Hello,

We build switchgear enclosures and want to add a wheeled inspection patrol robot to our catalogue. Utilities and plant operators would buy it to read gauges and find hot joints on a fixed daily round. We expect to sell 100 a year, as a middle-priced product. Hardened steel moulds don't pay at that number, and two fitters assemble everything with hand tools.

The robot has to pass narrow gates, so it may be at most 700 mm wide, 800 mm long and 1.1 m high, however its head is tilted. It must turn round in a 1.3 m aisle and weigh no more than 80 kg. On level ground it should reach 1.3 m/s and stop within 0.5 m. It must climb a 15 degree ramp and stand on it, with 75 mm clear under the body. It runs six hours on a charge, and the battery must come out on site without taking the body apart.

It carries our thermal camera (220 g) and zoom camera (290 g). Each is 50 x 58 mm in section and at most 96 mm long, with two M3 threads 25 mm apart on top. The lenses must sit at least 750 mm up, look all round and from straight down to straight up, and return to a target within 0.25 degrees. The zoom picture must stay readable in rain.

It lives outdoors at -20 to 50 °C, to IP54. People will bump it: allow for 350 N on the front bumper near either end, and 200 N sideways at the top of the head. It must stop when it touches something.

Our charging dock has three sprung contacts, one above the other, 18 mm apart, with the middle one 296 mm above the ground. It gives 20 A. Panel controls should fit the 22 mm holes of IEC 60947-5-1, as our spares do.

Regards

---

**What the ramp and the aisle ask for**

A first budget gives 60 kg. Adding up the pieces gives about 76.5 kg, still to be weighed, so I size at 76.5 kg, or 750 N.

- A 15° ramp pulls back with 750 × sin 15° = 194 N.
- Turning in a 1.3 m aisle means turning nearly on the spot.
- Lenses above 750 mm make the robot tall for its footprint, so braking and pushes on the head decide stability.

**Choices that shape the layout**

| Question | Chosen | Rejected, and why |
|---|---|---|
| Steering | Two driven 300 mm wheels, two casters behind | Four driven wheels on the same 460 mm wheelbase scrub with 0.7 × 750 × 0.23 = 121 N m in a turn. That is 430 N at the tyres, over twice the ramp's pull. Steered wheels at 35° lock run on a radius of 460 / sin 35° = 800 mm, too wide for the aisle. |
| Rear support | Casters on a beam that rocks 3° each way | Casters fixed to the frame let uneven ground unload a drive wheel. The beam takes 352 × tan 3° = 18 mm between them. |
| Gearmotor | Right-angle reducer | From reducer face to the robot's middle there are 140 mm. The motor takes 130, so a straight reducer doesn't fit. |
| Battery | LiFePO4, 25.6 V 40 Ah, 10.5 kg | Lead-acid at 35 Wh/kg weighs 29 kg and takes the robot to about 95 kg. |
| Drive wheels | Cast iron, 6.2 kg each | Aluminium at 2.3 kg each leaves too little weight on the drive axle: standing on the ramp after backing down then needs a friction of 0.73, and rubber grips with about 0.7. |
| Head joints | Single-start worm, 60:1 | A gear train that can be driven backwards needs a brake on each axis. |

**Driving, and stopping without pitching over**

Each 0.64 N m motor drives through 30:1. After losses 17 N m remain, so the pair pushes with 2 × 17 / 0.15 = 227 N against 194 N. At 95 rpm the robot does 1.5 m/s.

The centre of gravity is estimated at 133 mm behind the axle and 307 mm up. The casters then lift at 750 × 133 / 307 = 325 N of braking. The drivers are limited to 242 N, which gives 3.2 m/s². Stopping from 1.5 m/s takes 0.36 m, plus 0.08 m of delay.

The spring brakes hold with at least 0.6 × 30 × 2 / 0.15 = 240 N. At their strongest they could lift the casters, so they close only once the robot stands.

**Keeping wheel loads out of the reducer**

A stub axle of 42CrMo4 runs in two 6204 bearings, 26 mm apart. Each drive wheel carries about 270 N. With a threefold shock the outer bearing sees 810 × 73 / 26 = 2.3 kN, against a static rating of about 6.6 kN. A keyed sleeve with 1.1 mm of end room couples axle and reducer, so no thrust passes.

**Getting the battery past the motors**

The battery stands low behind the axle and leaves through a hatch under the deck lid. It rises, moves 59 mm forward and rises again. Upright motors would stand in that path, so they lean 30° forward.

**A head that turns endlessly**

Each axis has its own NEMA 17 stepper, worm set and output encoder, of the same types. An estimated 37% worm efficiency makes 4 N m cost 4 / 60 / 0.37 = 0.18 N m; the motor has 0.4. Two pods of 3 kg together, 132 mm out, need only about 0.3 N m to reach 60°/s in 0.2 s. The rest is for wind and seal drag. Backlash of 0.06 mm at 30 mm radius is 0.11°. Each worm block is shimmed and swung to its wheel, and set again as that wears.

At 200 N on the lid, the upper pan bearing takes 200 × 121 / 14.5 = 1.7 kN, within a static rating of about 4.5 kN.

A sprung blade wipes the zoom window. At about 1 N and 42 mm it needs some 0.04 N m of the motor's 0.1.

**Touching things gently**

Near obstacles the robot creeps at 0.15 m/s. Turns are limited to 15° a second, so that its tail, 570 mm out, swings no faster. A contact edge inside the foam bumper trips the safety relay and gives 20 mm more. Behind it, 350 N acts 132 mm outside the last screw. The net section of 14 × 12 mm at that screw sees 46,400 / 336 = 138 MPa, which 6061-T6 carries, as it yields at 240 MPa or more.

The head has no edge. Its board stops both steppers when an encoder lags 0.5° behind its steps. Until then a panning pod's outer side, 184 mm out, pushes with about 0.4 × 60 × 0.37 / 0.184 = 48 N.

**Making a hundred a year without steel moulds**

| Pieces | Material | Process and what it asks |
|---|---|---|
| Frame, neck spine, caster beam | 5052-H32, mostly 3 to 6 mm | Laser, brake, welds; open bends |
| Body shell, deck lid, nose | ABS, 3 mm | Thermoformed; draft and round corners. Sealing lands are milled to 2.7 mm, because the formed wall varies |
| Rear cover | ABS, 5 mm | Laser, bent hot; side scoops milled |
| Neck shells, arch flares | ASA | Filament printing |
| Head housing, pod bodies | 6063-T6 | Sawn extrusion; corner bosses for the screws run the full length |
| Head base, lid, pedestal, pod ends | 6061-T6 | Milled |
| Wheels | Cast iron EN-GJL-200 | Sand-cast; rim thickens from 4.5 to 10 mm toward the risers |
| Tyres | Natural rubber | Vulcanised into rim grooves |
| Pan and tilt shafts | Stainless 303 | Turned, journals ground |
| Bumper | Integral-skin foam | Two-part mould |
| Contact block | Phenolic laminate | Milled |
| Gaskets | Foam, EPDM | Laser |

Motors, reducers, casters, battery, worm sets, bearings, slip ring, sensors, computer and safety relay are bought.

**Leads that never show**

The drives' current passes a 60 A fuse, an isolator and two contactors in series. Eight leads rise through one split gland into the neck. The slip ring's 14 circuits carry two supplies (4), RS-485 (2) and Ethernet from two cameras (8). Camera leads run inside the hollow tilt shaft and only twist. Stop button, reset button and key switch clamp a metal plate with notched 22.3 mm holes, not the plastic.

**Building and servicing it**

Weld and coat the frame. Add caster beam, axles, nose and bumper, then electronics and gearmotors from above. Lower the shell, then fit rear cover and neck. The head is built on a bench and goes on with four screws. Battery, covers and wheels come last. Main fuse, logic fuse and power board lie behind a door in the rear slope.

**Verdict on each target**

The model that follows lacks the changes asked for below. The wider track, shorter neck, tail edge, overhang sensing for the head, front rollers, grip on a wet ramp and pricing of the parts list hold up its release.

| Target | Verdict |
|---|---|
| 700 x 800 mm, 1.1 m | Met: 630 wide; 725 long with casters trailing; 978 high at the worst tilt |
| 1.3 m aisle | Met: 1.14 m swept |
| 80 kg | Not certain yet: about 76.5 by calculation, partly from estimated weights. All changes still to come must fit in the 3.5 kg left, and the first robot has to be weighed |
| 1.3 m/s, stop in 0.5 m | Met by calculation: 1.5 m/s, 0.44 m, or 0.45 m at 80 kg |
| Climb and stand at 15° | Torque and brakes suffice. Nose up, the drive wheels carry only half the weight and need a friction of 0.50. After backing down, when the casters have swung forward to 370 mm behind the axle, they carry (237 × cos 15° - 307 × sin 15°) / 370 = 0.404 of it and need sin 15° / 0.404 = 0.64. Dry rubber grips with about 0.7; to be tested. Wet, it can fall to about 0.5, which is too little: grippier tyres or more weight on the drive axle must be worked out, together with the front rollers. Even at 80 kg the ramp pulls with only 785 × sin 15° = 203 N; for rolling drag on top, the motors can briefly give 2 × 40 / 0.15 = 533 N |
| 75 mm clear | Met: 87 under the battery rods |
| Six hours | To be tested: 1,024 × 0.9 / 6 leaves 154 W on average |
| Battery out on site | Met, but slow: 14 screws and two nuts |
| Both cameras | Met: each hangs from a bracket by its two M3 threads, 25 mm apart, and 50 x 58 x 96 mm fits in a pod of 95 x 103 x 142 mm inside |
| Lenses 750 mm up | Met: 859 with the head level, 798 looking down |
| View | Met: endless pan, ±90° tilt, stops at 92°. Straight down, the cameras see the robot's own body |
| 0.25° return | 0.11° backlash; to be tested |
| Rain on the zoom window | To be tested. The thermal window has no wiper |
| IP54, -20 to 50 °C | To be tested; the battery has a heating mat |
| 350 N on the bumper | Bar holds; mounts to be tested |
| 200 N on the head | Missed: with the beam on its stop the robot tips at about 190 N sideways, and at about 180 N once the casters have turned inward. The neck must lose part of the 48 mm that the lenses have to spare, and drive wheels and bumper must move out within the 70 mm of width left; how much of each has to be worked out with the beam on its stop. Strength to be tested |
| Stop on touch | Missed in part: only the front bumper and the turning head sense touch, and both stops are to be tested. Sides and rear have no contact edge. The same edge must run round the tail from tyre to tyre; how it passes the casters, which trail 38 mm beyond the cover, and stays clear of the dock has to be worked out. A sensor must stop the robot before overhangs at head height; its place has to be worked out, with a ninth way through the neck's gland and a ninth port at the sensor box |
| Dock | Met: strips at 18 mm pitch, middle at 296; the charge path is fused at 25 A |
| 22 mm controls | Met for stop, reset and key switch; the battery isolator needs a 32.5 mm hole of its own. Will you accept that one? |
| Two fitters, hand tools | Not shown: bearings, seals and pins are pressed in. Whether a hand-worked bench press does for all of them is to be tried on the first robot |
| Middle price | Not costed; the parts list must be priced for 100 a year before release |

Three more weak spots stay open. Nothing supports the robot ahead of its axle, so 750 × 133 / 922 = 108 N forward at the lid tips it. To clear the foot of a 15° ramp, rollers in front may touch only once the robot leans about 15°. It goes over by itself only past atan(133 / 157) = 40°, so they can still catch it. They aren't in the model yet; their place and strength have to be worked out. You ask for 200 N sideways only, but a sign alone doesn't remove this hazard. The one on each side of the neck says to push the robot only on level ground and at the body, where tipping takes at least 750 × 133 / 505 = 198 N. The drive wheels have no suspension, so how much shock reaches the cameras on your ground has to be measured. The brakes have no hand lever, so a robot with a flat battery needs a charger or booster before it can be pushed. Does that suit your customers, or must the motors get brakes with a hand release?

design.py (build123d, millimetres) builds the pieces and their assembly, and ends with product, the parts list, where each made piece names the folder of its shop programs. Its other words: bodies: what moves as one, the first standing still; joins: how the copies of a body hold; joints: a tree, each at 0 in the pose drawn; stops: copies that meet at the end of a range; couples: gears, screws, belts and cables; rolls: how it runs on the floor; cables: drawn only; order: each copy with the way it comes from, and how far; show: about six seconds of the product at work; along: threaded on before the wire is fixed; yearly: how many are made in a year; spec: the ratings, loads, sizes and flows of such a product; drives: what moves each axis; tools: tool points with their payload; unit: two parts of one bought reducer or screw. Part 1 of 5:

FILE: design.py
from functools import cache
from math import atan, atan2, cos, degrees, hypot, pi, radians, sin, sqrt, tan

from build123d import *

# Wheeled inspection patrol robot. x forward, y to its left, z up; the origin lies on the floor under the drive axle.

SIDES = (-1, 1)  # right, left
PITCH = {3: 0.5, 4: 0.7, 5: 0.8, 6: 1, 8: 1.25}  # ISO 261 coarse threads
CLEAR = {3: 3.4, 4: 4.5, 5: 5.5, 6: 6.6, 8: 9}  # ISO 273 medium clearance holes
THREAD_DEPTH = {"pedestal": 14, "pan cap": 6.5, "worm block": 8, "hood": 6.5, "post": 6, "housing": 11, "pod face": 6.5, "pod rod": 8.5}  # blind threads
SEAT_PRESS = 0.02  # housing seats of ball bearings, N7; half as much under 30 mm
CLINCH_HOLES, FLAT_HEAD, GASKET_T = {6: 8.7, 8: 10.5}, 6.8, 1  # self-clinching nuts; countersink for ISO 10642 M3

# Body shell: deck, hump and sides in one skin
WALL = 3
DRAFT = 2.5
BODY_HALF = 252  # at the height of the lip
LIP_X, LIP_Z, LIP_DRAFT = 157, 400, 5
DECK_Z, DECK_FALL, SHOULDER_R = 447, 3, 32  # the deck's height over the axle; it falls toward the nose
HUMP_Z, HUMP_FRONT, HUMP_REAR, HUMP_DRAFT, SLOPE = 505, -143, -335, 3, 46
HUMP_CORNER_R, SLOPE_CORNER_R, HUMP_EDGE_R, LEDGE_R, COVE_R = 36, 16, 8, 7, 6
LEDGE_Z, TAIL_X, TAIL_R, SKIRT_Z = 368, -490, 27, 192
LAP_Z, LAP_FOOT, LAP_HEAD = 340, -280, -325  # the shell ends under the rear cover
ARCH_R, CHEEK_ANGLE, TRIM_R = 160, 64.5, 12
HATCH = (158, 354, 12, (-33, 0))  # length, width, corner and middle of the opening under the lid; the battery comes out through it
DOOR = (186, 146, 12, (0, 0))  # in the rear slope, over fuses and power board
DOOR_DOWN, GASKET_LEDGE, COVER_LAP, HATCH_T, DOOR_T, FOAM_T = 95, 8, 12, 2.5, 2, 4  # each cover seats on its land and squeezes its foam to the land's thickness
LAND_SINK, LAND_PLAY, LAND_STOCK = 0.3, 1, 3.5  # the formed wall is thickest on top: under hatch cover, door and neck it is milled to size from the inside skin
HATCH_SCREWS = [(HATCH[3][0] + i * (HATCH[0] + COVER_LAP) / 2, y) for i in SIDES for y in (-150, -50, 50, 150)] + [(HATCH[3][0], s * (HATCH[1] + COVER_LAP) / 2) for s in SIDES]
DOOR_SCREWS = [(i * (DOOR[0] + COVER_LAP) / 2, k * 45) for i in SIDES for k in SIDES] + [(i * 50, k * (DOOR[1] + COVER_LAP) / 2) for i in SIDES for k in SIDES]
NECK_OPENING = (144, 132, 12, (-232, 0))
SHELL_SCREWS = [(-86, 391), (56, 391), (-114, 347), (27, 347)]
COVER_SCREWS, SIDE_HOLE = [(-383, 354), (-261, 354)], 6.6  # the holes leave the plastic room to grow
FLARE_R, FLARE_LIP_R, FLARE_OUT, FLARE_SWEEP = 187, 172, 22, 101
ANTENNA_X, ANTENNA_Y, ANTENNA_TOP, WEDGE_D, WEDGE_H, ANTENNA_THREAD = -410, -150, 709, 34, 22, 62
CONTROLS = {"stop": (168, -32), "reset": (128, -32), "release": (128, 4)}  # beside the door: across and down the slope
ISOLATOR_AT, ISOLATOR, ISOLATOR_BOSS, ISOLATOR_STUDS = (158, 50), (56, 40), 32, (26, 8, 18)  # square and depth of its body; pitch, thread and length of its studs
ISOLATOR_HOLES = [(i * 22, k * 22) for i in SIDES for k in SIDES]
PANEL_WINDOW = (76, 130, 10, (149, 13))  # the shell is open here, so that the controls clamp the switch plate alone
SWITCH_PLATE = [(214, 174, 8, (0, 0)), (100, 148, 8, (143, 13)), (92, 56, 8, (-126, 17))]  # frames the door, carries the controls and backs the antenna
PANEL_HOLE, PANEL_KEY = 22.3, (3.2, 24.1)  # IEC 60947-5-1 hole; width of its key notch, and the size over it
ANTENNA_HOLE, INSERT_HOLE, SCANNER_LEAD, SOCKET_HOLE = 16.5, 4, 12, 31

# Deck lid and scanner
LID_GAP, LID_REAR, LID_FRONT, LID_DROP = 3, -128, 122, 43
LID_REAR_FOOT, LID_FRONT_FOOT, LID_CORNER_R = -122, 84, 14
LID_NOTCH_X, LID_NOTCH_HALF = 62, 62
LID_SCREWS, LID_SPACER_D = [(x, s * 208) for x in (-95, 35) for s in SIDES], 7
SCANNER_X, SCANNER_Z, SCANNER_D, SCANNER_H, SCANNER_BASE, SCANNER_FLARE = 98, 450, 48, 32, (50, 68), (3, 5.5)  # the base widens so far over this height

# Nose cover and bumper
NOSE_X, NOSE_HALF, NOSE_R, NOSE_REAR, NOSE_DRAFT = 137, 211, 30, 50, 3
NOSE_FOOT, NOSE_TOP = 108, 420
BELT, BELT_OUT = (240, 262, 328, 335), 5  # heights at which the belt swells and falls back
SONAR_Y, SONAR_Z, SONAR_D = 119, 353, 22
SOCKET_Z, SOCKET_DISH_D, SOCKET_DEPTH = 171, 84, 7
NOTCH_W, NOTCH_TOP = 50, 126
BUMPER_Z, BUMPER_H, BUMPER_HALF, BUMPER_FRONT, BUMPER_REAR = 283, 30, 315, 190, 114
BUMPER_STRAIGHT, BUMPER_SWEEP_R, BUMPER_CORNER_R, BUMPER_EDGE_R = 190, 400, 14, 11  # its ends sweep back before the tyres
BAR_X, BAR_T, BAR_H, BAR_SWEEP, BAR_LEAD = NOSE_X + BELT_OUT, 12, 20, 19, 6.5  # aluminium bar in the bumper, bent to follow it
BAR_R = BUMPER_SWEEP_R - (BUMPER_FRONT - BAR_X - BAR_T / 2)
BAR_HALF = BUMPER_STRAIGHT + (BAR_R + BAR_T / 2) * sin(radians(BAR_SWEEP))
BUMPER_BOLTS, NOSE_HOLE = (-170, -110, 110, 170), 11
BUMPER_SKIN, CONTACT_EDGE_H, CONTACT_EDGE_R = 4, 18, 6  # the contact edge fills the bumper from bar to skin, out to both tyres' shoulders: it switches in its first 3 mm and gives 20 more

# Rear cover
COVER_T, COVER_PLAY, COVER_X, COVER_FOOT, COVER_FRONT_TOP, COVER_FRONT_FOOT = 5, 0.2, -492, 188, -172, -264
COVER_OUT = COVER_PLAY + COVER_T
SCOOP_X, SCOOP_Z, SCOOP_DEPTH = (-460, -315), (246, 300), 2.5
LAMP_Z, LAMP_FRONT, LAMP_INNER, LAMP_BEZEL = (195, 213), -385, 195, 2
DOCK_Z, DOCK_WINDOW, DOCK_BLOCK = 296, (124, 58), (160, 86)  # charging contacts
DOCK_BOSS = (102, 52, 6)
DOCK_SCREWS = [(s * 71, DOCK_Z + k * 34) for s in SIDES for k in SIDES]
STRIP_SIZE, STRIP_PITCH, STRIP_BOLT, STRIP_SINK, STUD = (110, 12, 3), 18, 40, 2, (5, 35)
REAR_SONAR_Z, REAR_SONAR_OUT = 322, 11  # they watch the way back to the dock

# Frame, welded from aluminium sheet
FRAME_IN, SIDE_T, SHEET_T, SHEET_R, THIN_T, THIN_R = 195, 5, 4, 5, 3, 4
FRAME_OUT = FRAME_IN + SIDE_T
EDGE_BREAK = 0.3  # on the cut edges of side plates and caster beam, which a hand meets under the body
FRONT_X, CHIN_Z, BELLY_X, BELLY_Z, STEP_X, BAY_Z, RAIL_Z = 127, 112, 55, 96, -185, 192, 405
FRONT_TOP, SEAL_GAP, SEAL_H = 433, 4.4, 6  # foam between the frame's rim and the shell, squeezed by a quarter
BUMPER_SPACER_STEPS = [(14, FRONT_X, NOSE_X + BELT_OUT - WALL), (NOSE_HOLE - 1, NOSE_X + BELT_OUT - WALL, NOSE_X + BELT_OUT)]
BRIDGE_X, BRIDGE_Z, BRIDGE_DROP = (-325, -165), 501, 42
RAIL_X, RAIL_SHELF_END, RAIL_FOOT, RAIL_R = (-400, 72), 34, 332, 7.5
TAIL_TOP, NOTCH_Z = LEDGE_Z - WALL - SEAL_GAP, 265
LAMP_LEAD, DROP_LEAD, STEP_LEAD, DRAIN_X = (-405, 318), (10, 385), (-45, 385), -20
SIDE_LEADS = [LAMP_LEAD, DROP_LEAD, STEP_LEAD]
RAIL_WINDOWS = [(84, 34, 8, (-322, 366)), (104, 34, 8, (-190, 366))]  # they save weight
DROP_SIZE, DROP_HOLES = (32, 20, 12), (-12, 2)
FLOOR_BEAMS = {"drop": ((62, 368), 28, 0), "step": ((-10, 360), 65, 20)}  # place, dip and spacer; behind the cheeks, they see the floor 750 and 160 ahead of the axle
FAN_AT, FAN_BODY, FAN_FILTER, FAN_MAT, FAN_PITCH = (-310, 345), (80, 25), (105, 12), 8, 92  # under the shell's skirt: the right one blows in, the left one out
FAN_HOLES = [(i * FAN_PITCH / 2, k * FAN_PITCH / 2) for i in SIDES for k in SIDES]
GROMMET_HOLE, GROMMET_BORE = 10, 3  # each grommet closes on its one lead
BATTERY_X, BATTERY, BATTERY_GRIP_Y, PAD_T = -105, (112, 300, 200), 90, 2
BATTERY_Z = BELLY_Z + SHEET_T + THIN_T + PAD_T
BATTERY_PLUG_X, BATTERY_POLES = 46, {"gauge": -28, "plus": -20, "charge": 0, "minus": 20}
CLAMP_X, BATTERY_ROD_Y = -92, 159  # its nuts and the battery's plug lie under the hatch
CLAMP_FLOOR = BATTERY_Z + BATTERY[2] + THIN_T
BAY_FLOOR, WELL_X, WELL_FLOOR = BAY_Z + SHEET_T, -412, NOTCH_Z + THIN_T
UNITS = {  # flanged units: middle of the underside; length, width and height; sockets
    "right driver": ((-272, -148, BAY_FLOOR), (118, 76, 34), 5), "left driver": ((-272, 148, BAY_FLOOR), (118, 76, 34), 5),
    "computer": ((-264, -49, BAY_FLOOR), (130, 110, 55), 8), "relay": ((-272, 35, BAY_FLOOR), (110, 45, 70), 9),
    "first contactor": ((-310, 84, BAY_FLOOR), (46, 40, 52), 4), "second contactor": ((-238, 84, BAY_FLOOR), (46, 40, 52), 4),
    "socket guard": ((CLAMP_X, -85, CLAMP_FLOOR), (50, 28, 20), 2), "dock guard": ((CLAMP_X, 85, CLAMP_FLOOR), (50, 28, 20), 2),  # their screws end over the battery's grips
    "buffer": ((WELL_X, -162, WELL_FLOOR), (70, 45, 36), 3), "inertial": ((WELL_X, -118, WELL_FLOOR), (26, 28, 15), 1), "precharge": ((WELL_X, 160, WELL_FLOOR), (50, 28, 16), 2),
    "logic fuse": ((WELL_X, 52, WELL_FLOOR), (40, 22, 26), 2), "fuse": ((WELL_X, 80, WELL_FLOOR), (40, 22, 26), 2), "return bar": ((WELL_X, 112, WELL_FLOOR), (60, 26, 22), 4),
    "radio": ((-220, -FRAME_IN, 427), (80, 60, 25), 3), "hub": ((-220, FRAME_IN, 427), (80, 60, 28), 6),
    "converter": ((-215, -FRAME_IN, 345), (80, 60, 32), 4), "sensor box": ((-215, FRAME_IN, 345), (80, 60, 28), 6),
}
POWER_BOARD, POWER_BOARD_AT, POWER_POST = (130, 80), (WELL_X, -30), 10
POWER_HOLES = [(i * 60, k * 35) for i in SIDES for k in SIDES]
POWER_OUTLETS = [("converter", "computer", "head", "head drives", "relay", "brakes"), ("right lamp", "fans", "collar", "sensors", "left lamp", "pilot")]
POWER_PLUGS = {"inlet": (-56, 0), **{name: (45 - 18 * k, s * 32) for s, row in zip((1, -1), POWER_OUTLETS) for k, name in enumerate(row)}}
BOARD_T, INLET_PITCH = 1.6, 5.5  # the inlet is a two-pole Mini-Fit Jr.

# Drive wheels; stations along the axle are distances from the middle of the robot
TYRE_R, TYRE_W, RIM_R, TYRE_OUT = 150, 70, 125, 315
AXLE_Z = TYRE_R
SIPES, SIPE, DASH = 72, (3, 3, 26), (3, 1.5, 9)  # width, depth and length, at the shoulders and in the middle of the tread
RIM_GROOVES, RIM_GROOVE = (-20, 0, 20), (6, 2)  # the tyre is vulcanised onto the rim and into them
HUB_FACE, DISH_FLOOR, DISH_FLAT_R, DISH_WALL, RING_R = 260, 10, 62, 6, 110
RIM_FACE, RIM_BACK, HUB_SINK = TYRE_OUT - HUB_FACE, TYRE_OUT - TYRE_W + 2 - HUB_FACE, (7.5, 3)
TYRE_MIDDLE = RIM_FACE - TYRE_W / 2
RIM_WALL, RIM_ROOT = (4.5, 10), 27  # the rim thickens from its back edge to its root at the dish, and so freezes toward its risers
SPOKES, SPOKE_T, SPOKE_ROOT_R, SPOKE_PHASE = 12, 5, 47, 20
HUB_BOLTS, HUB_PCD, HUB_PILOT, HUB_PAD_D = 8, 37, 20, 54
REDUCER_FACE, MOTOR_Y, MOTOR_FOOT, MOTOR_L, SERVO_SQ, SERVO_PCD, SERVO_PILOT, SERVO_SHAFT = 140, 55, 50, 130, 60, 70, 50, 14
HOUSING_D, HOUSING_PCD, HOUSING_FLANGE_T = 80, 100, 10
HOUSING_OUTER = [(HOUSING_D, 140, 200), (114, 200, 210), (58, 210, 250)]  # diameter, from, to
HOUSING_BORE = [(SERVO_PILOT, 140, 194), (47 - SEAT_PRESS, 194, 240), (38, 240, 243), (40, 243, 250)]  # for 6204 bearings and a 28 x 40 x 7 seal
HOUSING_GROOVE = (49.5, 198.15, 200)  # DIN 472, 47
AXLE_STEPS = [(SERVO_SHAFT - 0.02, 171, 192), (20, 192, 240), (28, 240, 252), (50, 252, HUB_FACE), (HUB_PILOT - 0.05, HUB_FACE, 270)]
AXLE_BEARINGS, AXLE_NUT, AXLE_SEAL, AXLE_RELIEF = (200, 226), 193, 243, (18.4, 200, 202)
KEY, KEY_AT = (5, 18), 181.5  # DIN 6885 A, 5 x 5 x 18
SPACER_STEPS, SPACER_BORE = [(27, 214, 226)], [(20.1, 214, 226)]
REDUCER_SHOULDER, REDUCER_KEY = 147.9, (150, 168)  # on the reducer's shaft
SLEEVE_ENDS = (149, AXLE_STEPS[0][2])  # the sleeve floats between the shoulders, so that no thrust reaches the reducer
SLEEVE_STEPS, SLEEVE_BORE, KEYWAY_TO = [(28, *SLEEVE_ENDS)], [(SERVO_SHAFT, *SLEEVE_ENDS)], 9.3
REDUCTION, MOTOR_SOCKETS = 30, (70, 118)
MOTOR_LEAN = 30  # forward, out of the battery's way

# Casters and their rocking beam
CASTER_X, CASTER_Y, CASTER_R, CASTER_W, TRAIL, CROWN_Z, CASTER_TOP = -415, 176, 75, 40, 45, 166, 185
FORK_HALF = 31
CASTER_BOLTS = [(i * 30, k * 40) for i in SIDES for k in SIDES]  # plate with holes 80 x 60 apart
BEAM_W, BEAM_HALF, BEAM_TOP, PIVOT_Z, ROCK, BUSH_D, BUSH_FLANGE = 104, 228, 250, 228, 3, 20, 2
PIVOT_SHIM, PIVOT_PLAY = (16.1, 22, 2), 0.15  # a pack at each bush, picked on the coated frame from 0.5 to 3.5 thick, takes up what folding and welding stray
CHEEK_X, TAIL_PLATE_X = (CASTER_X + s * (BEAM_W / 2 + BUSH_FLANGE + PIVOT_SHIM[2] + PIVOT_PLAY) for s in (1, -1))
BUFFER, BUFFER_Y = (24, 20, 8), 197
STOP_Z = PIVOT_Z + FRAME_OUT * tan(radians(ROCK)) - (PIVOT_Z - CASTER_TOP - SHEET_T - BUFFER[2]) / cos(radians(ROCK))
PIN_GRIP = CHEEK_X - TAIL_PLATE_X + SIDE_T + 2  # the head stands clear of the tail plate, so that the nut can't pinch the beam
PIN_STEPS = [(10, -17, 0), (15.95, 0, PIN_GRIP), (24, PIN_GRIP, PIN_GRIP + 8)]
PIN_RELIEF, PIN_EDGE, TOMMY_D = (7.7, -4.5, -2.5), 0.8, 4.2  # a plain shank between shoulder and thread relief bears in the floor pan

# Neck
NECK_HALF, NECK_TOP, NECK_BROW, NECK_LEAN, NECK_EDGE_R, NECK_SEAM = 74, 729, (-219, 720), 19.6, 4, 1
NECK_BACK = [(-333, NECK_TOP), (-333, 691), (-289, 673), (-268, 535), (-320, 525), (-335, 510)]
NECK_SCREWS = [(-282, 711), (-228, 680), (-174, 530)]
FRONT_STRIP_HALF, FRONT_STRIP_T, FRONT_STRIP_FOOT = 37, 2, 461
SPEAKER_Z, SPEAKER_D, MIKE_Z, MIKE_D = 608, 38, 541, 22
SPEAKER_THREAD, MIKE_THREAD, NECK_SEAL = 30, 16, 3
SEAM_FOAM, TONGUE = 1.5, (0.3, 1.6, 5)  # foam in the rear seam; play, thickness and lap of the tongue behind it
NECK_SHELL_Z = (HUMP_Z + 1, NECK_TOP - 0.5)  # the shells hang on the spine, clear of hump and collar, and drain at their foot
PUSH_SIGN, PUSH_SIGN_AT = (60, 40, 0.5), (-232, 610)  # on both sides of the neck: a push at the head can tip the robot
SPINE_HALF, SPINE_SET_BACK, NECK_PLATE_T = 62, 5, 6
SPINE_BACK = [(-318, 723), (-318, 700), (-279, 680), (-257, 530), (-268, 507)]
FOOT_BOLTS = [(x, s * 35) for x in (-280, -200) for s in SIDES]
GLAND_X, GLAND_THREAD, GLAND_H, GLAND_PCD = -240, 32, 16, 18
GLAND_LEADS = {"microphone": 3, "zoom": 4, "thermal": 4, "head drives": 4, "collar": 3, "head": 4, "bus": 4, "speaker": 3}  # their diameters, in turn round the gland
COLLAR, COLLAR_R, COLLAR_EDGE_R, LAMP_GROOVE = (130, 164, 23), 16, 8, (98, 132, 6, 14)
NECK_BORE, SPACER_HOLE = 50, 10.2
HEAD_BOLTS = [(i * 33, k * 35) for i in SIDES for k in SIDES]
COLLAR_GASKET_W = 4

# Head; its sizes count from the point where the pan and tilt axes cross
PAN_X, TILT_Z = -280, 867
PEDESTAL_FLANGE, PEDESTAL, PEDESTAL_TOP = (108, 144, 5), (102, 106), -82
PEDESTAL_FOOT = NECK_TOP + COLLAR[2] - TILT_Z
PAN_FLANGE_Z, PAN_FLANGE_D, PAN_PCD, RING_SEAT_Z, RING_EARS = -87, 48, 38, -95, 18
RING_ROOM, RING_HOLE, PAN_PASS, PAN_CAP_SEAT, BASE_SINK = 56, 16, 38, 68, (8, 4)
HEAD_X, HEAD_HALF, HEAD_WALL, HEAD_R, HEAD_PORT = (-105, 61), 70, 5, 4, 8
BASE_Z, FLOOR_Z, BASE_CHAMFER, TOP_Z, HEAD_LID_T, LID_CHAMFER, GASKET_GAP = -73, -60, 10, 55, 6, 4, 0.8
HEAD_PORTS = [(x, s * (HEAD_HALF - HEAD_PORT)) for x in (HEAD_X[0] + HEAD_PORT, HEAD_X[1] - HEAD_PORT) for s in SIDES]
EDGE = 0.5  # lead-in chamfers
HEAD_KEY, WHEEL_KEY, WHEEL_KEY_Z, HUB_KEY, KEY_DEPTHS, KEY_PLAY = 3, 16, 3, 10, (1.8, 1.4), 0.2  # DIN 6885 A, 3 x 3; keyways in shaft and hub, and their play in length
BOSS_D, BOSS_Z, PAN_BEARINGS, HEAD_BEARING = 49, -45, (-70.5, -56), (25, 42, 9)  # 6905
JOURNAL = HEAD_BEARING[0] - 0.03  # bearings, worm wheels and pod hubs slide onto their shafts
PAN_SPACER = (PAN_BEARINGS[0] + HEAD_BEARING[2], PAN_BEARINGS[1])  # between the outer rings
PAN_SPACER_STEPS, PAN_SPACER_BORE = [(HEAD_BEARING[1] - 0.1, *PAN_SPACER)], [(PAN_PASS, *PAN_SPACER)]
PAN_STEPS = [(PAN_FLANGE_D - 0.05, PAN_FLANGE_Z, -81), (30, -81, PAN_BEARINGS[0]), (JOURNAL, PAN_BEARINGS[0], -23)]
PAN_BORE, PAN_GROOVE = [(15, PAN_FLANGE_Z, -23)], (23.9, -26, -24.7)  # DIN 471, 25
PAN_CAP_STEPS, PAN_CAP_BORE, PAN_CAP_PCD = [(47, -80, BASE_Z), (PAN_CAP_SEAT - 0.1, BASE_Z, PAN_BEARINGS[0])], [(40, -80, -75), (34, -75, PAN_BEARINGS[0])], 58
MODULE, TEETH, WORM_PD, FACE_W, BACKLASH, PRESSURE = 1, 60, 16, 10, 0.06, 20  # matched worm sets; each block is set to its wheel, and set again as that wears
CENTRES, LEAD = (MODULE * TEETH + WORM_PD) / 2, pi * MODULE
WHEEL_STEPS, WHEEL_BORE, WHEEL_SET_Z = [(30, -9, -5), (MODULE * (TEETH + 2.5), -FACE_W / 2, FACE_W / 2), (36, 5, 12)], [(25, -9, 12)], 8.5
WORM_STEPS, WORM_PIN, WORM_PIN_Z = [(11, -20, -19), (13, -19, -11), (WORM_PD + 2 * MODULE, -11, 11)], (3, 12), -15
WORM_SHAFT_STEPS, WORM_JOURNALS = [(8, -35, 11), (11, 11, 20), (8, 20, 26)], (-26, 20)
WORM_SHAFT_BORE = (5.5, 9)  # the motor's shaft runs on into it without touching
WORM_Z, TILT_WORM_Y, BLOCK_SHIM, BLOCK_FOOT, POST_HALF, MOTOR_FACE = -CENTRES, 43, 0.5, 4, 13, -52  # the shim is picked from 0.2 to 0.8 in steps of 0.025: it sets the worm's height
BLOCK_BAY = 3  # the foot is thinner beside the motor's screws
BLOCK_POSTS, BLOCK_SCREWS = [(-29, -20), (20, 32)], [(-39, -16), (-39, 16), (38, 0)]
BLOCK_PIVOT, BLOCK_DOWEL, DOWEL_HOLE, BLOCK_SLOT = (-33, 10), (3, 10), 7.5, 5.5  # the block swings about its dowel, with the front screw in a slot: that moves the worm 0.2 to either side
COUPLING, COUPLING_Z, COUPLING_SCREW_Z = (15, 16, 5.4, 8.2), -37.5, 5.4  # diameter, length, length of a hub and hole in the disc
PLUG_STEPS, PLUG_BORE, PLUG_SLOT = [(20, 26, 31)], [(14, 26, 31)], (2.5, 1.5)
WORM_BEARING, WORM_SEAT, WORM_PASS = (8, 19, 6), 19.02, 16  # 698; the worm slides in with both bearings on it
NEMA17, STEPPER_L, STEPPER_SHAFT = (42, 31, 22, 5), 38, (24, 0.5, 20)  # square, holes, pilot, shaft; the shaft's length from the flange, and its flat's depth and length
READER_X, READER_END, READER_HOLES, READER_T, RING_ARM_T = 36, 41, (-6, 6), 8, 1.5
READER_Y = TILT_WORM_Y + 8 + READER_T
READER_RIB, READER_PAD_Z = (31, READER_Y - 1), -12  # a rib of the housing, milled to the tilt reader's place
RING_TUBE, RING_TUBE_Z, RING_FLATS, RING_SLOT = (8, 12), (RING_SEAT_Z + 0.5, -17), (10, 5.5), (7, 12)  # across and deep
PILOT_D, PILOT_PLAY, PILOT_SEAT = 7, 0.1, 2  # spigots round the screws: they locate base and end plates, and bottom in their seats when the gasket is squeezed
HEAD_FOAM_T, HEAD_GAP = 1.5, 1  # closed-cell foam at the head's base and lid, soft enough for four corner screws
PILOT_H, BASE_PILOT_H = PILOT_SEAT + GASKET_GAP, PILOT_SEAT + HEAD_GAP
TILT_BEARING_Y, TILT_SLOT, TILT_FLAT, SLOT_EDGE_R = 63, (30, 10), (13, 36), 1.5  # the cable slot lies in a flat, so that its edge can be rounded
HUB_Y, HUB_SEAT, HUB_NUT_H, HUB_KEY_Y = (81.5, 95), 20, 4, 87.3  # a nut clamps each pod's hub against a shoulder
HUB_RELIEF, SHAFT_END = (HUB_SEAT - 1.6, HUB_Y[1] - 2, HUB_Y[1]), HUB_Y[1] + HUB_NUT_H + 1
TILT_STEPS = [(HUB_SEAT - 0.04, -SHAFT_END, -HUB_Y[0]), (JOURNAL, -HUB_Y[0], -TILT_BEARING_Y), (30, -TILT_BEARING_Y, 34), (JOURNAL, 34, HUB_Y[0]), (HUB_SEAT - 0.04, HUB_Y[0], SHAFT_END)]
TILT_BORE, TILT_GROOVE = [(13, -SHAFT_END, SHAFT_END)], (23.9, 61.2, 62.5)
TILT_STOP, STOP_PIN, STOP_R, STOP_GROOVE = 92, (4, 16), 21.5, (5, 3)  # a pin in each hub runs in a groove of the cap; the controller stops 2 degrees short
CAP_SEAT, CAP_SINK, CAP_FACE, VENT_Z = 48, (6.2, 3.5), (68, HEAD_HALF - 1), 25  # the caps lie on milled faces
TILT_CAP_STEPS, TILT_CAP_BORE, TILT_CAP_PCD = [(CAP_SEAT - 0.05, 62, CAP_FACE[1]), (66, CAP_FACE[1], 79)], [(HEAD_BEARING[1] - SEAT_PRESS, 62, 72), (33, 72, 74), (35, 74, 79)], 57
HEAD_BOARD, HEAD_BOARD_X, HEAD_POST = (57, 100), -70.5, 50
HEAD_BOARD_HOLES = [(-24.5, -44), (-24.5, 44), (23.5, -9), (23.5, 13)]
HEAD_PLUGS = {"ring": (13, 2), "pan motor": (-10, -45), "tilt motor": (-10, 45), "pan reader": (16, -45), "tilt reader": (16, 45),
              "thermal": (22, -30), "zoom": (22, 32), "lamps": (-24, -12), "wiper": (-24, 12)}

# Camera pods; y counts from each pod's middle
POD_Y, POD_W, POD_H, POD_R, POD_WALL, POD_HALF, POD_PLATE_T = 132.5, 102, 110, 8, 3.5, 81, 10
TUBE_HALF, FACE_IN = POD_HALF - POD_PLATE_T - GASKET_GAP, POD_HALF - POD_PLATE_T
POD_PORT_D, POD_PORTS = 5, [(i * (POD_W / 2 - 8), k * (POD_H / 2 - 8)) for i in SIDES for k in SIDES]
POD_EDGE_R, POD_SEAT, POD_SINK, POD_BACK_POCKET = 2, 32, (11, 6), (70, 78, 8.5, 6)
POD_ROD_L = 156  # four tie rods are set into each face on the bench, with thread lock, and guide it into its pod
POD_HUB_STEPS, POD_HUB_BORE, POD_HUB_PCD = [(POD_SEAT - 0.05, HUB_Y[0], HUB_Y[0] + POD_WALL), (52, HUB_Y[0] + POD_WALL, HUB_Y[1])], [(HUB_SEAT, *HUB_Y)], 42
LENS_Z, LENS_D, LAMP_SPOTS, SPOT_D, WIPER_AT = -8, 56, [(-25, 35), (25, 35)], 18, (27, -36)
THERMAL_BORE, ZOOM_BORE, SPOT_BORE = (50, LENS_D, 6), (46, LENS_D + 1, 3), (14, SPOT_D + 0.4, 3)  # through, counterbore and its depth
BRACKET_Z, BRACKET_HALF, BRACKET_T, BRACKET_HOLES, CAMERA_HOLES, CAMERA_SOCKETS = 21, 14, SHEET_T, [(-7, 41), (7, 41)], (5, 30), (-18, 4)
LENS_CONE_STEPS = [(49.9, -19, -6), (LENS_D - 0.1, -6, 0)]
LENS_CONE_BORE = [(15, -19), (15, -17), (12, -17), (12, -15), (27, 0)]  # radius, depth
CAMERA_REAR = (-5, -27)  # thermal, zoom
HOOD_T, HOOD_Z, HOOD_HALF, HOOD_Y, HOOD_FOOT, HOOD_R = 1.5, 62, 92, (-52, 55), 24, 7.5
HOOD_RIB_Y, HOOD_RIB = 22, (9, 10)  # ribs under the pod's roof take the hood's screws in blind threads
HOOD_SCREWS = [(i * 45, k * HOOD_RIB_Y) for i in SIDES for k in SIDES]
WIPER_L, WIPER_T, WIPER_X, WIPER_SWEEP, WIPER_ARM_L = 72, 2, 87, 85, 14
BLADE_SPAN, CARRIER, CARRIER_DROP = (15, WIPER_L - 2), (7.5, 0.5, 2.5), 2  # the carrier's width, thickness and height at its ends; its underside lies below the arm's
LEAF, LEAF_WAY, LEAF_RISE, LEAF_FREE = (6, 0.3, 1.3), (7.5, 16, 20), 1, 9  # width, thickness, bend radius; root and crank; bent 9 degrees further, it presses with about 1 N
ROCKER_AT, ROCKER_PIN, ROCKER_EAR_R, EYE_WRAP = (sum(BLADE_SPAN) / 2, WIPER_T + LEAF_RISE - LEAF[2]), 2.5, 4, 300  # the blade rocks on a rivet at its middle, and so bears evenly
BLADE_H, LIP_PRESS = WIPER_X - CARRIER_DROP - POD_HALF + 0.3, 0.4  # the blade presses on the window, and the lips of the shaft seals on their shafts
BLADE = [(-2.5, 0), (-2.5, -1), (-0.3, -2.2), (-0.3, -BLADE_H), (0.3, -BLADE_H), (0.3, -2.2), (2.5, -1), (2.5, 0)]


# ------------------------------------------------------------------ features
ADD, CUT, KEEP = Mode.ADD, Mode.SUBTRACT, Mode.INTERSECT
X, Y, Z = Vector(1, 0, 0), Vector(0, 1, 0), Vector(0, 0, 1)


def on(at, way=Z, across=None):
    """A place at a point, with its z along way."""
    return Plane(origin=at, z_dir=way, x_dir=across).location


def rising(angle):
    return Vector(cos(radians(angle)), 0, sin(radians(angle)))


def round_about(diameter, count, first=0):
    return [(diameter / 2 * cos(radians(first + 360 * k / count)), diameter / 2 * sin(radians(first + 360 * k / count))) for k in range(count)]


def block(x, y, z, mode=ADD):
    with Locations((sum(x) / 2, sum(y) / 2, sum(z) / 2)):
        Box(abs(x[1] - x[0]), abs(y[1] - y[0]), abs(z[1] - z[0]), mode=mode)


def rods(spots, way, d, length, mode=ADD):
    with Locations(*[on(at, way) for at in spots]):
        Cylinder(d / 2, length, align=(Align.CENTER, Align.CENTER, Align.MIN), mode=mode)


def holes(spots, way, d, depth):
    rods(spots, way, d, depth, CUT)


def blind_threads(spots, way, d, depth):
    holes(spots, way, d, depth)
    holes(spots, way, round(d - PITCH[d] + 0.001, 1), depth + 2 * PITCH[d])


def countersinks(spots, way, d, head):
    with Locations(*[on(at, way) for at in spots]):
        Cone(head / 2, d / 2, (head - d) / 2, align=(Align.CENTER, Align.CENTER, Align.MIN), mode=CUT)


def seats(spots, way, d, depth):
    """Bores with a lead-in."""
    holes(spots, way, d, depth)
    countersinks(spots, way, d, d + 2 * EDGE)


def outline(points, radii=()):
    """A polygon whose corners have the given radii."""
    with BuildSketch() as sketch:
        Polygon(*points, align=None)
        for point, r in zip(points, radii):
            if r:
                fillet(sketch.vertices().sort_by_distance((*point, 0))[0], r)
    return sketch.sketch


def pad(length, width, r, at=(0, 0)):
    with BuildSketch() as sketch:
        with Locations(at):
            RectangleRounded(length, width, r)
    return sketch.sketch


def round_opening(opening, grow=0):
    """The outline of an opening of the shell, grown all round."""
    length, width, r, at = opening
    return pad(length + 2 * grow, width + 2 * grow, r + grow, at)


def slot(length, width, at=(0, 0), angle=0):
    with BuildSketch() as sketch:
        with Locations(at):
            SlotOverall(length, width, rotation=angle)
    return sketch.sketch


def raise_from(plane, sketch, amount, mode=ADD, both=False):
    extrude(plane * sketch, amount=amount, dir=plane.z_dir, both=both, mode=mode)


def folded(points, t, r):
    """The section of a sheet whose middle follows points, with inside radius r."""
    with BuildSketch() as sketch:
        with BuildLine():
            FilletPolyline(*points, radius=r + t / 2)
        trace(line_width=t)
    return sketch.sketch


def stepped(steps, bore=False, edge=EDGE):
    """Radius and height along steps of (diameter, from, to), with the outer corners chamfered."""
    way, points = -1 if bore else 1, []
    for k, (d, start, end) in enumerate(steps):
        for z, other, inward in ((start, k - 1, 1), (end, k + 1, -1)):
            proud = not 0 <= other < len(steps) or way * (d - steps[other][0]) > 4 * edge - 0.01
            points += [(d / 2 - way * edge, z), (d / 2, z + inward * edge)][::inward] if proud else [(d / 2, z)]
    return points


def spin(points, mode=ADD, angle=360):
    revolve(Plane.XZ * outline(points), Axis.Z, angle, mode=mode)


def turn(steps, bore=None, edge=EDGE):
    inside = stepped(bore, True, edge) if bore else [(0, steps[0][1]), (0, steps[-1][2])]
    spin(stepped(steps, edge=edge) + inside[::-1])


def ring(inner, outer, z, mode=ADD):
    spin([(inner / 2, z[0]), (outer / 2, z[0]), (outer / 2, z[1]), (inner / 2, z[1])], mode)


def bounded(planes, inset):
    """What lies behind all the planes (point, outward normal), less inset."""
    with BuildPart() as body:
        Box(2000, 2000, 2000)
        for point, normal in planes:
            split(bisect_by=Plane(origin=point, z_dir=normal).offset(-inset), keep=Keep.BOTTOM)
    return body.part


def mirrored(part):
    with BuildPart() as other:
        add(mirror(part, Plane.XZ, mode=Mode.PRIVATE))
    return other.part


# ------------------------------------------------------------------ places on the skin
def side_normal(s):
    return Vector(0, s * cos(radians(DRAFT)), sin(radians(DRAFT)))


def side_point(s, x, z, out=0):
    """A point of the shell's side, moved out along its normal."""
    return Vector(x, s * (BODY_HALF + (LIP_Z - z) * tan(radians(DRAFT))), z) + side_normal(s) * out


def flare_place(s):
    start = CHEEK_ANGLE if s < 0 else 180 - CHEEK_ANGLE - FLARE_SWEEP
    return on(side_point(s, 0, AXLE_Z), side_normal(s), X * -s) * Rot(0, 0, start + FLARE_SWEEP / 2 - 45)


def neck_front(z, out=0):
    return Vector(NECK_BROW[0] + (NECK_BROW[1] - z) * tan(radians(NECK_LEAN)), 0, z) + NECK_NORMAL * out


def slope_plane(out=0):
    """The rear slope at the door's middle: x across, y down the slope."""
    return Plane(origin=Vector(HUMP_REAR, 0, HUMP_Z) - rising(SLOPE) * DOOR_DOWN + SLOPE_NORMAL * out, x_dir=Y, z_dir=SLOPE_NORMAL)


def slope_point(at, out=0):
    return slope_plane(out).from_local_coords((*at, 0))


def beam_plane(name, s):
    """On a floor sensor's foot, inside a shell rail: x along its beam, z inward."""
    at, dip, spacer = FLOOR_BEAMS[name]
    beam = rising(-dip)
    return Plane(origin=side_point(s, *at, -WALL - SIDE_T - spacer), x_dir=beam + Y * s * -beam.Z * tan(radians(DRAFT)), z_dir=-side_normal(s))


def unit_plane(key):
    at = Vector(UNITS[key][0])
    return Plane(origin=at, x_dir=Y if at.Z == CLAMP_FLOOR else X, z_dir=Z if abs(at.Y) < FRAME_IN else Y * -at.Y)


def unit_holes(key):
    length, width, _ = UNITS[key][1]
    return [(i * (length / 2 + 6), k, 0) for i in SIDES for k in ((-width / 2 + 10, width / 2 - 10) if width > 70 else (0,))]


def unit_screws(keys):
    return [unit_plane(key).from_local_coords(at) for key in keys for at in unit_holes(key)]


NECK_NORMAL, SLOPE_NORMAL = rising(NECK_LEAN), rising(90 + SLOPE)
DECK = Plane(origin=(0, 0, DECK_Z), x_dir=rising(-DECK_FALL), z_dir=rising(90 - DECK_FALL))
ANTENNA_Z = HUMP_Z - (HUMP_REAR - ANTENNA_X) * tan(radians(SLOPE))
ANTENNA_UNDER = ANTENNA_Z - (WALL + SHEET_T) / cos(radians(SLOPE))
SCANNER_FEET = [(SCANNER_X, s * 27, 0) for s in SIDES]  # on the deck's plane
BAY_UNITS, WELL_UNITS, CLAMP_UNITS = ([key for key in UNITS if UNITS[key][0][2] == floor] for floor in (BAY_FLOOR, WELL_FLOOR, CLAMP_FLOOR))
WALL_UNITS = [[key for key in UNITS if UNITS[key][0][1] == s * FRAME_IN] for s in SIDES]
POWER_PLACE = Pos(*POWER_BOARD_AT, WELL_FLOOR + POWER_POST) * Rot(0, 0, -90)
HOUSING_BOLTS = [(x, AXLE_Z + z, 0) for x, z in round_about(HOUSING_PCD, 4, -MOTOR_LEAN)]


def side_planes(out=0):
    return [(side_point(s, 0, LIP_Z, out), side_normal(s)) for s in SIDES]


# ------------------------------------------------------------------ covers
@cache
def body_skin(inset=0, foot=SKIRT_Z):
    """The silver body as one solid; with inset, the room inside it."""
    floor = ((0, 0, foot - inset), -Z)
    with BuildPart() as deck:
        add(bounded([*side_planes(), floor, (DECK.origin, DECK.z_dir), ((LIP_X, 0, LIP_Z), rising(LIP_DRAFT)), ((HUMP_FRONT - 100, 0, 0), -X)], inset))
        fillet([e for e in deck.edges() if e.center().Z > foot + 1 and e.center().X > HUMP_FRONT], SHOULDER_R - inset)
    with BuildPart() as hump:
        add(bounded([*side_planes(), floor, ((0, 0, HUMP_Z), Z), ((HUMP_FRONT, 0, HUMP_Z), rising(HUMP_DRAFT)), ((HUMP_REAR, 0, HUMP_Z), SLOPE_NORMAL), ((TAIL_X + 5, 0, 0), -X)], inset))
        upright = lambda: [e for e in hump.edges() if foot + 1 < e.center().Z < HUMP_Z - 20 and abs(e.center().Y) > 100]
        fillet([e for e in upright() if e.center().X > HUMP_FRONT - 20], HUMP_CORNER_R - inset)
        fillet([e for e in upright() if e.center().X < HUMP_REAR and e.center().Z > LEDGE_Z], SLOPE_CORNER_R - inset)
        fillet(hump.faces().sort_by(Axis.Z)[-1].edges(), HUMP_EDGE_R - inset)
        split(bisect_by=Plane.XY.offset(LEDGE_Z - LEDGE_R - 3))
    with BuildPart() as body:
        add(bounded([*side_planes(), floor, ((0, 0, LEDGE_Z), Z), ((TAIL_X, 0, LEDGE_Z), rising(180 - DRAFT)), ((HUMP_FRONT - 50, 0, 0), X)], inset))
        fillet([e for e in body.edges() if e.center().X < HUMP_REAR - 100 and foot + 1 < e.center().Z < LEDGE_Z - 20], TAIL_R - inset)
        fillet([e for e in body.faces().sort_by(Axis.Z)[-1].edges() if e.center().X < HUMP_FRONT - 100], LEDGE_R - inset)
        add(hump.part)
        add(deck.part)
        fillet([e for e in body.edges() if abs(e.center().X - HUMP_FRONT) < SHOULDER_R - 2 and abs(e.center().Z - DECK_Z) < SHOULDER_R / 2], COVE_R + inset)
    return body.part


def shell_scrap():
    """What the router takes from the formed shell, seen from the right: cheek, wheel arch and the lap under the rear cover."""
    cheek = (LIP_Z - AXLE_Z) / tan(radians(CHEEK_ANGLE))
    with BuildSketch() as scrap:
        add(outline([(cheek, LIP_Z), (0, AXLE_Z), (0, 0), (LIP_X + 60, 0), (LIP_X + 60, LIP_Z)], [TRIM_R]))
        with Locations((0, AXLE_Z)):
            Circle(ARCH_R)
        add(outline([(LAP_HEAD, LAP_Z), (TAIL_X - 60, LAP_Z), (TAIL_X - 60, 0), (LAP_FOOT, 0), (LAP_FOOT, SKIRT_Z)], [TRIM_R]))
    return scrap.sketch


def cover_land(opening):
    return round_opening(opening, COVER_LAP + LAND_PLAY)


def neck_land():
    return pad(HUMP_FRONT - HUMP_REAR + 20, 2 * (NECK_HALF + 2 * LAND_PLAY), 2, ((HUMP_FRONT + HUMP_REAR) / 2, 0))


def make_body_shell():
    with BuildPart() as shell:
        add(body_skin())
        add(body_skin(WALL, SKIRT_Z - 5), mode=CUT)
        raise_from(Plane.XZ, shell_scrap(), BODY_HALF + 20, CUT, both=True)
        for s in SIDES:
            holes([side_point(s, x, z, 1) for x, z in SHELL_SCREWS + COVER_SCREWS], -side_normal(s), SIDE_HOLE, WALL + 2)
        for opening in (HATCH, NECK_OPENING):
            raise_from(Plane.XY.offset(LIP_Z), round_opening(opening), HUMP_Z, CUT)
        for opening in (DOOR, PANEL_WINDOW):
            raise_from(slope_plane(), round_opening(opening), -WALL, CUT)
        for plane, land in ((DECK, cover_land(HATCH)), (slope_plane(), cover_land(DOOR)), (Plane.XY.offset(HUMP_Z), neck_land())):
            raise_from(plane.offset(-LAND_SINK), land, LAND_STOCK, CUT)
        holes([DECK.from_local_coords((x, y, 0)) for x, y in HATCH_SCREWS], -DECK.z_dir, CLEAR[4], WALL)
        holes([slope_point(at) for at in DOOR_SCREWS], -SLOPE_NORMAL, CLEAR[5], WALL)
        holes([DECK.from_local_coords((x, y, 1)) for x, y in LID_SCREWS], -DECK.z_dir, INSERT_HOLE, WALL + 2)
        holes([DECK.from_local_coords(at) for at in SCANNER_FEET], -DECK.z_dir, CLEAR[3], WALL + 1)
        holes([DECK.from_local_coords((SCANNER_X, 0, 0))], -DECK.z_dir, SCANNER_LEAD, WALL + 1)
        holes([(ANTENNA_X, ANTENNA_Y, ANTENNA_Z + 20)], -Z, ANTENNA_HOLE, 45)
    return shell.part


def lid_form(out, ends=0, drop=LID_DROP):
    """The deck's section, out from the shell, in the deck's own plane."""
    half = BODY_HALF - (DECK_Z - LIP_Z) * tan(radians(DRAFT)) + out + 0.4  # the side leans out a little more at the lid's low front end
    low = half + (drop + out) * tan(radians(DRAFT))
    with BuildPart() as form:
        section = outline([(half, out), (-half, out), (-low, -drop), (low, -drop)], [SHOULDER_R + out] * 2)
        raise_from(Plane.YZ.offset(LID_REAR - ends), section, LID_FRONT - LID_REAR + 2 * ends)
    return form.part


def lid_profile():
    top = LID_GAP + WALL + 1
    return outline([(LID_FRONT_FOOT, -LID_DROP), (LID_FRONT, -6), (LID_FRONT, top), (LID_REAR, top), (LID_REAR, -LID_DROP + 20), (LID_REAR_FOOT, -LID_DROP)], [2 * LID_CORNER_R, LID_CORNER_R, 0, 0, LID_CORNER_R, LID_CORNER_R])


def lid_notch():
    return pad(2 * (LID_FRONT - LID_NOTCH_X), 2 * LID_NOTCH_HALF, 10, (LID_FRONT, 0))


def make_deck_lid():
    with BuildPart() as lid:
        add(lid_form(LID_GAP + WALL, 1, LID_DROP + 1))
        add(lid_form(LID_GAP, 2, LID_DROP + 2), mode=CUT)
        raise_from(Plane.XZ, lid_profile(), BODY_HALF + 20, KEEP, both=True)
        raise_from(Plane.XY, lid_notch(), 10, CUT)
        spots = [(x, y, LID_GAP + WALL) for x, y in LID_SCREWS]
        holes(spots, -Z, CLEAR[3], WALL)
        countersinks(spots, -Z, CLEAR[3], FLAT_HEAD)
    return lid.part


def ledge_gasket(opening):
    with BuildPart() as gasket:
        raise_from(Plane.XY, round_opening(opening, -0.5), FOAM_T)
        raise_from(Plane.XY, round_opening(opening, -GASKET_LEDGE), FOAM_T, CUT)
    return gasket.part


def make_lid_gasket():
    return ledge_gasket(HATCH)


def make_door_gasket():
    return ledge_gasket(DOOR)


def make_hatch_frame():
    with BuildPart() as frame:  # bonded under the deck
        raise_from(Plane.XY, round_opening(HATCH, COVER_LAP), SHEET_T)
        raise_from(Plane.XY, round_opening(HATCH, -GASKET_LEDGE), SHEET_T, CUT)
        holes([(x, y, 0) for x, y in HATCH_SCREWS], Z, 3, SHEET_T)
    return frame.part


def make_hatch_cover():
    with BuildPart() as cover:  # it seals the hatch; the deck lid only hides it
        raise_from(Plane.XY, round_opening(HATCH, COVER_LAP), HATCH_T)
        spots = [(x, y, HATCH_T) for x, y in HATCH_SCREWS]
        holes(spots, -Z, CLEAR[3], HATCH_T)
        countersinks(spots, -Z, CLEAR[3], FLAT_HEAD)
    return cover.part


def make_service_door():
    with BuildPart() as door:
        raise_from(Plane.XY, round_opening(DOOR, COVER_LAP), DOOR_T)
        holes([(x, y, 0) for x, y in DOOR_SCREWS], Z, CLEAR[4], DOOR_T)
    return door.part


def nose_form(inset=0, ends=0, rear=NOSE_REAR):
    """The nose as one solid: plan outlines at the heights where its belt swells and falls back."""
    turns = [inset * tan(atan(BELT_OUT / (high - low)) / 2) for low, high in (BELT[:2], BELT[2:])]
    rows = [(NOSE_FOOT - ends, 0), (BELT[0] + turns[0], 0), (BELT[1] + turns[0], BELT_OUT), (BELT[2] - turns[1], BELT_OUT), (BELT[3] - turns[1], 0), (NOSE_TOP + ends, 0)]
    with BuildPart() as form:
        plans = []
        for z, out in rows:
            front, half = NOSE_X + out - inset, NOSE_HALF + out - inset
            wide = half + (front - rear) * tan(radians(NOSE_DRAFT))
            plans.append(Plane.XY.offset(z) * outline([(front, -half), (front, half), (rear, wide), (rear, -wide)], [NOSE_R + out - inset] * 2))
        loft(plans, ruled=True)
        rim = SOCKET_DISH_D / 2 + inset * tan(radians(22.5))
        with Locations(on((NOSE_X - inset, 0, SOCKET_Z), -X)):
            Cone(rim, rim - SOCKET_DEPTH, SOCKET_DEPTH, align=(Align.CENTER, Align.CENTER, Align.MIN), mode=CUT)
    return form.part


def nose_notch():
    return pad(NOTCH_W, 2 * (NOTCH_TOP - NOSE_FOOT), 4, (0, NOSE_FOOT))

def make_nose_cover():
    with BuildPart() as nose:
        add(nose_form())
        add(nose_form(WALL, 1, NOSE_REAR - 1), mode=CUT)
        raise_from(Plane.YZ.offset(FRONT_X), nose_notch(), 20, CUT)
        holes([(FRONT_X, s * SONAR_Y, SONAR_Z) for s in SIDES], X, SONAR_D, 20)
        holes([(FRONT_X - 1, 0, SOCKET_Z)], X, SOCKET_HOLE, 20)
        holes([(FRONT_X, y, BUMPER_Z) for y in BUMPER_BOLTS], X, NOSE_HOLE, 20)
        holes([(FRONT_X, 0, BUMPER_Z)], X, CLEAR[6], 20)
    return nose.part


def bumper_plan(inset, half):
    """Straight before the nose and swept back at both ends, so far behind the bumper's face."""
    front, r = BUMPER_FRONT - inset, BUMPER_SWEEP_R - inset
    end = front - r + sqrt(r ** 2 - (half - BUMPER_STRAIGHT) ** 2)
    with BuildSketch() as plan:
        with BuildLine():
            Line((front, -BUMPER_STRAIGHT), (front, BUMPER_STRAIGHT))
            for s in SIDES:
                TangentArc((front, s * BUMPER_STRAIGHT), (end, s * half), tangent=(0, s))
            Polyline((end, half), (BUMPER_REAR, half), (BUMPER_REAR, -half), (end, -half))
        make_face()
    return plan.sketch


def bumper_form(inset=0, height=BUMPER_H, edge_r=BUMPER_EDGE_R):
    with BuildPart() as form:
        raise_from(Plane.XY, bumper_plan(inset, BUMPER_HALF - inset), height / 2, both=True)
        fillet([e for e in form.edges().filter_by(Axis.Z) if e.center().X > BUMPER_REAR + 1 and abs(e.center().Y) > BUMPER_STRAIGHT + 1], BUMPER_CORNER_R - inset)
        fillet([e for e in form.edges() if abs(e.center().Z) > 1 and e.center().X > BUMPER_REAR + 1], edge_r)
    return form.part


def behind_bar_face(half):
    return bumper_plan(BUMPER_FRONT - BAR_X - BAR_T, half)


def bumper_recess():
    """The plan of the nose's belt, which the bumper wraps."""
    half = NOSE_HALF + BELT_OUT + 2
    return outline([(BAR_X, -half), (BAR_X, half), (0, half + 8), (0, -half - 8)], [NOSE_R, NOSE_R])


def make_bumper():
    with BuildPart() as bumper:
        add(bumper_form())
        raise_from(Plane.XY, bumper_recess(), BUMPER_H, CUT, both=True)
        raise_from(Plane.XY, behind_bar_face(BAR_HALF + 0.5), BAR_H / 2, CUT, both=True)
        add(bumper_form(BUMPER_SKIN, CONTACT_EDGE_H, CONTACT_EDGE_R), mode=CUT)  # for the contact edge
    return bumper.part


def make_bumper_spacer():
    with BuildPart() as spacer:  # its spigot passes through the nose cover, so that the screw clamps metal
        turn(BUMPER_SPACER_STEPS)
        holes([(0, 0, FRONT_X)], Z, CLEAR[6], 20)
    return spacer.part


def bar_point(s, angle, out=0):
    """A point of the bar's swept end, out from its middle line."""
    return Vector(BUMPER_FRONT - BUMPER_SWEEP_R + (BAR_R + out) * cos(radians(angle)), s * (BUMPER_STRAIGHT + (BAR_R + out) * sin(radians(angle))), 0)


def make_bumper_bar():
    with BuildPart() as bar:
        with BuildSketch():
            with BuildLine():
                for s in SIDES:
                    for out in (-BAR_T / 2, BAR_T / 2):
                        TangentArc(bar_point(s, 0, out), bar_point(s, BAR_SWEEP, out), tangent=(0, s))
                    Line(bar_point(s, BAR_SWEEP, -BAR_T / 2), bar_point(s, BAR_SWEEP, BAR_T / 2))
                    Line(bar_point(-1, 0, s * BAR_T / 2), bar_point(1, 0, s * BAR_T / 2))
            make_face()
        extrude(amount=BAR_H / 2, both=True)
        holes([(BAR_X, y, 0) for y in BUMPER_BOLTS], X, 6, BAR_T)
        holes([(BAR_X, 0, 0)], X, BAR_LEAD, BAR_T)
    return bar.part


@cache
def cover_form(out, low=COVER_FOOT - 10, high=LEDGE_Z + 10):
    """The tail as one solid, out from the rear cover's inner face."""
    with BuildPart() as form:
        add(bounded([*side_planes(COVER_PLAY), ((COVER_X, 0, 0), -X), ((0, 0, low + out), -Z), ((0, 0, high - out), Z), ((HUMP_FRONT - out, 0, 0), X)], -out))
        fillet([e for e in form.edges() if e.center().X < COVER_X + 20 and low + 1 < e.center().Z < high - 1], TAIL_R + out)
    return form.part


def lamp_window(s, grow=0):
    low, high = LAMP_Z[0] - grow, LAMP_Z[1] + grow
    with BuildPart() as window:
        shape = outline([(COVER_X - 20, low), (LAMP_FRONT - 8 + grow, low), (LAMP_FRONT + grow, high), (COVER_X - 20, high)])
        extrude(Plane.XZ.offset(-s * (LAMP_INNER - grow)) * shape, amount=100, dir=Y * s)
    return window.part


def scoop_plane(s):
    """The floor of a side scoop: sunk at its rear end, flush at its front end."""
    rear, front = side_point(s, SCOOP_X[0], sum(SCOOP_Z) / 2, COVER_OUT - SCOOP_DEPTH), side_point(s, SCOOP_X[1], sum(SCOOP_Z) / 2, COVER_OUT)
    along = (front - rear).normalized()
    return Plane(origin=rear, x_dir=along, z_dir=side_normal(s) - along * along.dot(side_normal(s)))


def scoop_outline():
    length = SCOOP_X[1] - SCOOP_X[0] + 10
    return pad(length, SCOOP_Z[1] - SCOOP_Z[0], 3.5, (length / 2, 0))


def rear_cover_blank():
    with BuildPart() as cover:
        add(cover_form(COVER_T))
        add(cover_form(0, COVER_FOOT - 20, LEDGE_Z + 20), mode=CUT)
        side = outline([(COVER_X - 20, COVER_FOOT), (COVER_FRONT_FOOT, COVER_FOOT), (COVER_FRONT_TOP, LEDGE_Z), (COVER_X - 20, LEDGE_Z)], [0, 2, 2])
        raise_from(Plane.XZ, side, BODY_HALF + 40, KEEP, both=True)
        raise_from(Plane.YZ.offset(COVER_X + 1), pad(*DOCK_WINDOW, 6, (0, DOCK_Z)), -10, CUT)
        holes([(COVER_X, y, z) for y, z in DOCK_SCREWS], -X, CLEAR[4], COVER_T)
        holes([(COVER_X, s * SONAR_Y, REAR_SONAR_Z) for s in SIDES], -X, SONAR_D, COVER_T)
        for s in SIDES:
            add(lamp_window(s, -LAMP_BEZEL), mode=CUT)
            holes([side_point(s, x, z, -1) for x, z in COVER_SCREWS], side_normal(s), SIDE_HOLE, COVER_T + 2)
    return cover.part


def make_rear_cover():
    with BuildPart() as cover:
        add(rear_cover_blank())
        for s in SIDES:
            raise_from(scoop_plane(s), scoop_outline(), 10, CUT)
    return cover.part


@cache
def make_right_tail_lens():
    with BuildPart() as lens:
        add(cover_form(COVER_T + 1.2) & lamp_window(-1))
        add(cover_form(COVER_T), mode=CUT)
        add(cover_form(COVER_T + 0.6) & lamp_window(-1, -LAMP_BEZEL - 0.4))  # stands in the cover's window
        add(cover_form(COVER_T - 3), mode=CUT)
    return lens.part


def make_left_tail_lens():
    return mirrored(make_right_tail_lens())


def make_arch_flare():
    with BuildPart() as flare:
        section = outline([(FLARE_LIP_R, FLARE_OUT), (ARCH_R, FLARE_OUT), (ARCH_R, 0), (FLARE_R, 0), (FLARE_R, 1.5)], [2, 1])
        revolve(Rot(0, 0, 45 - FLARE_SWEEP / 2) * (Plane.XZ * section), Axis.Z, FLARE_SWEEP)
    return flare.part


def make_scanner_base():
    level = Plane.XY.offset(SCANNER_Z)
    with BuildPart() as base:
        out, drop = SCANNER_FLARE
        raise_from(level, round_opening((*SCANNER_BASE, 5, (SCANNER_X, 0)), out), -20)
        top = base.faces().sort_by(Axis.Z)[-1]
        chamfer(top.edges(), out, drop, reference=top)
        split(bisect_by=DECK)
        holes([DECK.from_local_coords(at) for at in SCANNER_FEET], DECK.z_dir, INSERT_HOLE, 5.5)
        holes([(SCANNER_X, 0, SCANNER_Z)], -Z, SCANNER_LEAD, 20)
        holes([(SCANNER_X, s * 15, SCANNER_Z) for s in SIDES], -Z, CLEAR[3], 20)
        holes([(SCANNER_X, s * 15, SCANNER_Z - 3.5) for s in SIDES], -Z, 6.5, 20)
    return base.part


def make_antenna_wedge():
    with BuildPart() as wedge:
        ring(ANTENNA_HOLE, WEDGE_D, (-WEDGE_D / 2 + 2.5, WEDGE_H))
        split(bisect_by=Plane(origin=(0, 0, 0), z_dir=SLOPE_NORMAL))
    return wedge.part
